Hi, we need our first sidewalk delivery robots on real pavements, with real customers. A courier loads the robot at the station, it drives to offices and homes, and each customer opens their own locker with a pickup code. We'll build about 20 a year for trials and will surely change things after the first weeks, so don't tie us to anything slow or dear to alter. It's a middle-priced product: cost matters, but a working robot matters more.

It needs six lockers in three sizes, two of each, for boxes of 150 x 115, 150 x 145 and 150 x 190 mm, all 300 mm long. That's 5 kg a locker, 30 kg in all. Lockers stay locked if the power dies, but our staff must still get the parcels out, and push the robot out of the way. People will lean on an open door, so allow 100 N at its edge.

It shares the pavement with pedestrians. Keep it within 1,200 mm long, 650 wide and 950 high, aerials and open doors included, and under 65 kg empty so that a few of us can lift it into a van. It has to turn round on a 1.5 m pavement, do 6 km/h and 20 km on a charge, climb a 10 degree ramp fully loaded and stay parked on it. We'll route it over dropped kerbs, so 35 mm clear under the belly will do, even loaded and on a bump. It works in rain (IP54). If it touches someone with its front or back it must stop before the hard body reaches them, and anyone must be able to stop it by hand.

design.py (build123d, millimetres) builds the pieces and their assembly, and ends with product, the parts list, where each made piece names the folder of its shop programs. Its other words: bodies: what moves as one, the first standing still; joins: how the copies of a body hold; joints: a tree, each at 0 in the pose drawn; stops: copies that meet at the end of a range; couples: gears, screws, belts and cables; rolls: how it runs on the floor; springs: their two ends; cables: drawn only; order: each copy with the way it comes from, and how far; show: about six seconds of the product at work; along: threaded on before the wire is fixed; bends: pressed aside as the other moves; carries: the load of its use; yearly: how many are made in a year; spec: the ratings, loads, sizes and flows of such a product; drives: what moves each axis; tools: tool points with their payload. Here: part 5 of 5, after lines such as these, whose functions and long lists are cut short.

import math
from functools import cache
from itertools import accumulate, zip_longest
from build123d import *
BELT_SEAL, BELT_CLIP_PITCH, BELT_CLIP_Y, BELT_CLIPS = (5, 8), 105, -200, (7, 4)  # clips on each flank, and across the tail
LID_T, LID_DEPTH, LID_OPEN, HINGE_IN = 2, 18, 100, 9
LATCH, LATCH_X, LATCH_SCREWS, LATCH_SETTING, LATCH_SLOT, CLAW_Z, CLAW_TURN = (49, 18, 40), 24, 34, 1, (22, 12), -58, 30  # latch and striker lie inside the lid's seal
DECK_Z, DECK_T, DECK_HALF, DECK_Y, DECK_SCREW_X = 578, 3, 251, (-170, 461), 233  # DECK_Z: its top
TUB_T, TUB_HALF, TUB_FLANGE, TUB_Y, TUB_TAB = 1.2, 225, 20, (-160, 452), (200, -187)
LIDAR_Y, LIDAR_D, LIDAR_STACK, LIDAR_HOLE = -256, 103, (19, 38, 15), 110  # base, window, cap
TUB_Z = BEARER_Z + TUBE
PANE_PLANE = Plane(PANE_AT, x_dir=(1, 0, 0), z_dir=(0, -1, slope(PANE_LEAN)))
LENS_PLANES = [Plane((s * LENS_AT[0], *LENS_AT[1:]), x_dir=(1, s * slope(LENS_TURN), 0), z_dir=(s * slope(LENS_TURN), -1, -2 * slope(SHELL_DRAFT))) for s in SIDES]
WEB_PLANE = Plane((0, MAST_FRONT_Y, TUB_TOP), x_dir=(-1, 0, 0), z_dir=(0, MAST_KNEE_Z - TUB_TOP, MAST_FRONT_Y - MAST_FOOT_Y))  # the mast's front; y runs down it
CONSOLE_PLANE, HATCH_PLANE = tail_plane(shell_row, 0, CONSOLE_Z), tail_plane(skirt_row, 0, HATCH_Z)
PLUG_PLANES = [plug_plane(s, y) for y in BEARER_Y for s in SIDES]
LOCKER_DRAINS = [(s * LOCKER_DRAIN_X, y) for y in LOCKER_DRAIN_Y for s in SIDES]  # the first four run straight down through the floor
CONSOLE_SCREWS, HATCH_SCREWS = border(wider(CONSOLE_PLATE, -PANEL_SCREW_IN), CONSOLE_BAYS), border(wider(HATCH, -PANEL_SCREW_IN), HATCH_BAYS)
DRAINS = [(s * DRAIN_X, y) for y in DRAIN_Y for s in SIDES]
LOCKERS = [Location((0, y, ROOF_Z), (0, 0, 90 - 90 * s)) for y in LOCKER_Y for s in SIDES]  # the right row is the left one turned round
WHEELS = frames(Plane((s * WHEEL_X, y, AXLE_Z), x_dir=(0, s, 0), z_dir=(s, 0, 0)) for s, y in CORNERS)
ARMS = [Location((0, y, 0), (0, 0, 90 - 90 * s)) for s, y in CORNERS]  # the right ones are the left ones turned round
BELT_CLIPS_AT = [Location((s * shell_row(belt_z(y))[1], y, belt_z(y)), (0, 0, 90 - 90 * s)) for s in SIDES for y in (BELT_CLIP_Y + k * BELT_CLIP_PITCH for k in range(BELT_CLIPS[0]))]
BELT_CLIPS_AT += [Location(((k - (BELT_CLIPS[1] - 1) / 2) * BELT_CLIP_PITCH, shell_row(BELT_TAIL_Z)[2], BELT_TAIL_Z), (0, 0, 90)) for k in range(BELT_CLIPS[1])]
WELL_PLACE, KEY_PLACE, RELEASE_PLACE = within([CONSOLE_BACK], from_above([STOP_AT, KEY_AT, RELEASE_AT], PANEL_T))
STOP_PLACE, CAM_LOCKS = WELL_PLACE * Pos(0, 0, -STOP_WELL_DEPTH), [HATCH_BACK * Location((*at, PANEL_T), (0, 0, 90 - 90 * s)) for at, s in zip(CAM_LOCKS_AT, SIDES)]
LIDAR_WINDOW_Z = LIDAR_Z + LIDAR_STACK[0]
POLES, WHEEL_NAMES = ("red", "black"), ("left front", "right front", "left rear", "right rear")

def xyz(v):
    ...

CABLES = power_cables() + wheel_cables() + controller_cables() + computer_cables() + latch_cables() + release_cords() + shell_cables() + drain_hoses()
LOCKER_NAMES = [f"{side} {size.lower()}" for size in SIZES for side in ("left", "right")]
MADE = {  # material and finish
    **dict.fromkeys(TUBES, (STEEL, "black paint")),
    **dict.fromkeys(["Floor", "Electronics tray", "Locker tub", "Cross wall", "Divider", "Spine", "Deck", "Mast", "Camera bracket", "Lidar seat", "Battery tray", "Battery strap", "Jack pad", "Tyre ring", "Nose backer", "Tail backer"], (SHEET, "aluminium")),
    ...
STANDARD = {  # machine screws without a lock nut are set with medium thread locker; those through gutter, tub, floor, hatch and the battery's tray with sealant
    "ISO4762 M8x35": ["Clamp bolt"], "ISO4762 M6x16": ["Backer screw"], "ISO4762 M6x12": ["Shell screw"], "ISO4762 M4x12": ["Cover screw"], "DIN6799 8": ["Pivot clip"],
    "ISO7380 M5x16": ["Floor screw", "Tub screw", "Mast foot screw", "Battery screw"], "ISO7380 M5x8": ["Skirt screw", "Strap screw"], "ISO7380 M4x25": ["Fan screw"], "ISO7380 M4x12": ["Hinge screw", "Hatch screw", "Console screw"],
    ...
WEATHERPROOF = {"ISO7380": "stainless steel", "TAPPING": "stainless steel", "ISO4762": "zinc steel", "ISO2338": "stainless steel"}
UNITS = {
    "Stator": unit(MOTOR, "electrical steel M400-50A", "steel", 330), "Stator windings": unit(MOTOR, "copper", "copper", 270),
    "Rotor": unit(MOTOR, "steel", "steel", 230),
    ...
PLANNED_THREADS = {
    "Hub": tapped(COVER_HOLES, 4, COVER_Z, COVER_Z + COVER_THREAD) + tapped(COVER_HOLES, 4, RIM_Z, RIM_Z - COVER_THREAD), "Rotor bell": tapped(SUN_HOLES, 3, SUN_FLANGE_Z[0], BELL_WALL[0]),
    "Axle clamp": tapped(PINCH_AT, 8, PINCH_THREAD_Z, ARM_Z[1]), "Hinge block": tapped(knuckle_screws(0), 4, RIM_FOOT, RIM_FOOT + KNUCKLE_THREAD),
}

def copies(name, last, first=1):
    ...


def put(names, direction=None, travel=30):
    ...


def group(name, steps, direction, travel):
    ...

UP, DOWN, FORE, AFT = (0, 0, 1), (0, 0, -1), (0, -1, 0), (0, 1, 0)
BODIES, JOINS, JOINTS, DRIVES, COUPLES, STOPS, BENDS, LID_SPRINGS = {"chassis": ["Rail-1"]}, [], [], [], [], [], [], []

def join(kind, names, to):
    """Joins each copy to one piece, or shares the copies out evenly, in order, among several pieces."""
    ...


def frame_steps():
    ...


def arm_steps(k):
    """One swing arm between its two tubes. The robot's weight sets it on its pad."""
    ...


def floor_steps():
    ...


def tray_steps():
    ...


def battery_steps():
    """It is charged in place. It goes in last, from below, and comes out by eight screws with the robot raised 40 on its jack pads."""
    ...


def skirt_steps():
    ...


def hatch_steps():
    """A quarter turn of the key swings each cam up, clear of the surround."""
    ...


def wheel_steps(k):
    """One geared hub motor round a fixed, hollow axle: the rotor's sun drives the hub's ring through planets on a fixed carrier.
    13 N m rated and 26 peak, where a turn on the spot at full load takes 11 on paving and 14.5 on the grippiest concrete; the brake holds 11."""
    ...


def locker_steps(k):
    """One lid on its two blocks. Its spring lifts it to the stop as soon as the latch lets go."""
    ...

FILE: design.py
def cargo_steps():
    walls = copies("Cross wall", 4)
    join("glue", ["Divider-1", "Locker seams-1", *copies("Drain spigot", 10, 5)], "Locker tub-1")
    join("glue", [*walls, "Divider-1"], "Locker seams-1")
    join("glue", copies("Drain spigot", 4) + copies("Gutter corner", 4), "Deck-1")
    join("press", copies("Deck nut", 8), "Deck-1")
    tub = [put("Locker tub-1"), put("Divider-1", UP, 330), put(walls, UP, 330), put(copies("Blind rivet", 12), (1, 0, 0)), put(copies("Blind rivet", 24, 13), (-1, 0, 0)), put(copies("Blind rivet", 48, 33), DOWN)]
    tub += [{"put": ["Locker seams-1"], "in_place": "poured"}, put(copies("Drain spigot", 10, 5), UP), put("Spine-1", UP, 70), put(copies("Blind rivet", 32, 25), UP, 70)]
    deck = [put("Deck-1"), put(copies("Deck nut", 8), UP), put(copies("Drain spigot", 4) + copies("Gutter corner", 4), UP), put(copies("Latch case", 6) + copies("Latch claw", 6), DOWN), put(copies("Latch screw", 12), UP)]
    deck += [step for k in range(len(LOCKERS)) for step in locker_steps(k)] + [put(copies("Hinge screw", 24) + copies("Rim screw", 18), DOWN)]
    return [*group("tub", tub, UP, 120), put(copies("Tub screw", 6), UP), *group("deck", deck, UP, 60), put(copies("Deck screw", 6), DOWN)]


def mast_steps():
    join("press", copies("Lidar dowel", 2), "Lidar seat-1")
    join("press", copies("Mast nut", 2), "Mast-1")
    join("glue", ["Satellite receiver-1"], "Mast-1")
    BODIES["lidar head"] = ["Lidar head-1"]
    JOINTS.append({"name": "lidar scan", "type": "hinge", "on": "chassis", "moves": "lidar head", "at": [0, LIDAR_Y, LIDAR_WINDOW_Z], "axis": list(UP)})
    DRIVES.append({"joint": "lidar scan", "by": ["Lidar base-1", "Lidar head-1"], "rated": 0.02, "peak": 0.05, "speed": 3600})
    mast = [
        put("Mast-1"), put(copies("Mast nut", 2), -WEB_PLANE.z_dir), put("Inertial unit-1", DOWN), put(copies("Inertial unit screw", 2), UP), put("Satellite receiver-1", UP),
        *group("lidar seat", [put("Lidar seat-1"), put(copies("Lidar dowel", 2), UP)], UP, 30), put([f"Lidar {piece}-1" for piece in ("base", "head", "window", "cap")], UP), put("Lidar washer-1", DOWN), put("Lidar screw-1", DOWN),
        *group("camera", [put("Camera bracket-1"), put("Stereo camera-1", UP), put(copies("Camera screw", 2), DOWN)], WEB_PLANE.z_dir, 30), put(copies("Bracket screw", 2), WEB_PLANE.z_dir),
    ]
    return [*group("mast", mast, FORE, 330), put(copies("Mast foot screw", 2), FORE), {"put": copies("Mast head screw", 2), "path": [[0, 0, -30], [0, -30, 0], [400, 0, 0]]}]

def shell_steps():
    lenses, housings, feet, out = ["Left lens-1", "Right lens-1"], ["Left lamp housing-1", "Right lamp housing-1"], copies("Shell foot", 6), CONSOLE_PLANE.z_dir
    beads = ["Pane bead-1", "Left lens bead-1", "Right lens bead-1"]
    clips, bows, count = copies("Belt clip", len(BELT_CLIPS_AT)), copies("Roof bow", 2), len(CONSOLE_SCREWS)
    join("glue", ["Pane-1", *lenses, *feet, *clips, *bows, "Gutter seal-1", "Console surround-1"], "Shell-1")
    join("glue", housings, lenses)
    join("glue", beads, ["Pane-1", *lenses])
    join("glue", ["Console gasket-1", "Stop well-1"], "Console-1")
    join("glue", copies("Panel nut", 2), housings)
    join("press", copies("Insert", 6) + copies("Console insert", count), feet + ["Console surround-1"] * count)  # melted in
    join("snap", ["Lidar seal-1"], "Shell-1")
    BODIES.update({"stop button": ["Stop button head-1"], "key": ["Key barrel-1"], "release key": ["Release barrel-1"]})
    JOINTS.append({"name": "brake release", "type": "hinge", "on": "chassis", "moves": "release key", "at": xyz(RELEASE_PLACE.position), "axis": xyz(-out), "range": [0, 45], "holds_by": ["Release switch-1", "Release barrel-1"]})
    JOINTS.append({"name": "emergency stop", "type": "slide", "on": "chassis", "moves": "stop button", "at": xyz(STOP_PLACE.position), "axis": xyz(-out), "range": [0, 5], "holds_by": ["Stop button-1", "Stop button head-1"]})
    JOINTS.append({"name": "key", "type": "hinge", "on": "chassis", "moves": "key", "at": xyz(KEY_PLACE.position), "axis": xyz(-out), "range": [0, 90], "holds_by": ["Key switch-1", "Key barrel-1"]})
    shell = [put("Shell-1"), put("Pane-1", -PANE_PLANE.z_dir, 60)]
    for k, plane in enumerate(LENS_PLANES):
        shell += [put(lenses[k], -plane.z_dir, 40), *group(housings[k][:-2].lower(), [put(housings[k]), put(f"Panel nut-{k + 1}", plane.z_dir, 60)], -plane.z_dir, 50), put(f"Head lamp-{k + 1}", -plane.z_dir)]
    shell += [{"put": beads, "in_place": "poured"}, put(feet[::2], (-1, 0, 0)), put(feet[1::2], (1, 0, 0)), put(copies("Insert", 6), DOWN), put("Console surround-1", -out), put(copies("Console insert", count), -out)]
    shell += [put(clips[k * BELT_CLIPS[0]:(k + 1) * BELT_CLIPS[0]], inward) for k, inward in enumerate(((-1, 0, 0), (1, 0, 0), FORE))] + [put(bows, DOWN), put("Gutter seal-1", DOWN)]
    shell += [put(copies("Tail lamp", 2), out), put(copies("Panel nut", 4, 3), -out), put("Antenna-1", UP), put("Antenna nut-1", DOWN), put("Lidar seal-1", UP)]
    console = [
        put("Console-1"), put(["Touch screen-1", "Speaker-1"], -out), put(copies("Screen screw", 8), out),
        put("Stop well-1", out, 40), put(["Stop button-1", "Stop button head-1"], out, 55), put(["Key switch-1", "Key barrel-1"], out, 55), put(["Release switch-1", "Release barrel-1"], out, 55),
        put(copies("Panel nut", 7, 5), -out, 50), put("Console gasket-1", out), put(copies("Console spacer", count), out),
    ]
    shell += [*group("console", console, -out, 60), put(copies("Console screw", count), -out)]
    return [*group("shell", shell, UP, 460), put(copies("Shell screw", 6), DOWN, 40), *(put(f"Blanking grommet-{k + 1}", plane.z_dir, 8) for k, plane in enumerate(PLUG_PLANES))]


ORDER = frame_steps() + [step for k in range(len(ARMS)) for step in arm_steps(k)] + floor_steps() + skirt_steps() + [step for k in range(len(WHEELS)) for step in wheel_steps(k)]
ORDER += tray_steps() + hatch_steps() + cargo_steps() + mast_steps() + shell_steps() + [put(copies("Wheel cap", 4)[::2], (1, 0, 0)), put(copies("Wheel cap", 4)[1::2], (-1, 0, 0))] + battery_steps()
PIECES = {name: {"folder": name.lower().replace(" ", "_"), "material": material, "finish": finish} for name, (material, finish) in MADE.items()}
PIECES.update({name: {**PIECES[name], "threads": threads} for name, threads in PLANNED_THREADS.items()})
PIECES.update({name: {"bought": size, **{"finish": finish for kind, finish in WEATHERPROOF.items() if size.startswith(kind)}} for size, names in STANDARD.items() for name in names}, **UNITS)

product = {
    "name": "Six-locker pavement delivery robot",
    "yearly": 20,
    "pieces": PIECES,
    "bodies": BODIES,
    "joins": JOINS,
    "joints": JOINTS,
    "drives": DRIVES,
    "couples": COUPLES,
    "stops": STOPS,
    "bends": BENDS,
    "springs": LID_SPRINGS,
    "rolls": {"along": list(FORE), "wheels": [[f"{name} wheel", f"Tyre-{k + 1}"] for k, name in enumerate(WHEEL_NAMES)]},
    "tools": [{"on": "Locker tub-1", "at": [0, sum(TUB_Y) / 2, TUB_Z + TUB_T], "payload_kg": 30}],
    "carries": [{"on": ["Locker tub-1"], "newtons": 300}],
    "cables": CABLES,
    "order": ORDER,
    "show": [
        {"move": {"roll": 600, "lidar scan": 720}, "seconds": 2},
        {"move": {f"{name} latch": CLAW_TURN for name in LOCKER_NAMES}, "seconds": 0.4},
        {"move": {f"{name} lid": LID_OPEN for name in LOCKER_NAMES}, "seconds": 1.3},
        {"move": {f"{name} lid": 0 for name in LOCKER_NAMES}, "seconds": 1.1},
        {"move": {f"{name} latch": 0 for name in LOCKER_NAMES}, "seconds": 0.3},
        {"move": {"roll": 0, "lidar scan": 1440}, "seconds": 1.4},
    ],
    "spec": {
        "grams": 50000,
        "volts": 36, "watts": 150, "run_hours": 3.3,  # 20 km at 6 km/h
        "ip": 54,
        "flows": [{"of": "water", "bar": 0, "in": [x, y, z], "out": [x, y, z - 19], "bore": 5} for points, z in ((DRAINS, DECK_Z), (LOCKER_DRAINS, TUB_Z + TUB_T)) for x, y in points],  # from gutter and lockers into their hoses
        "loads": [{"joint": "left large lid", "newtons": 100}],  # a hand on the edge of an open lid
    },
}
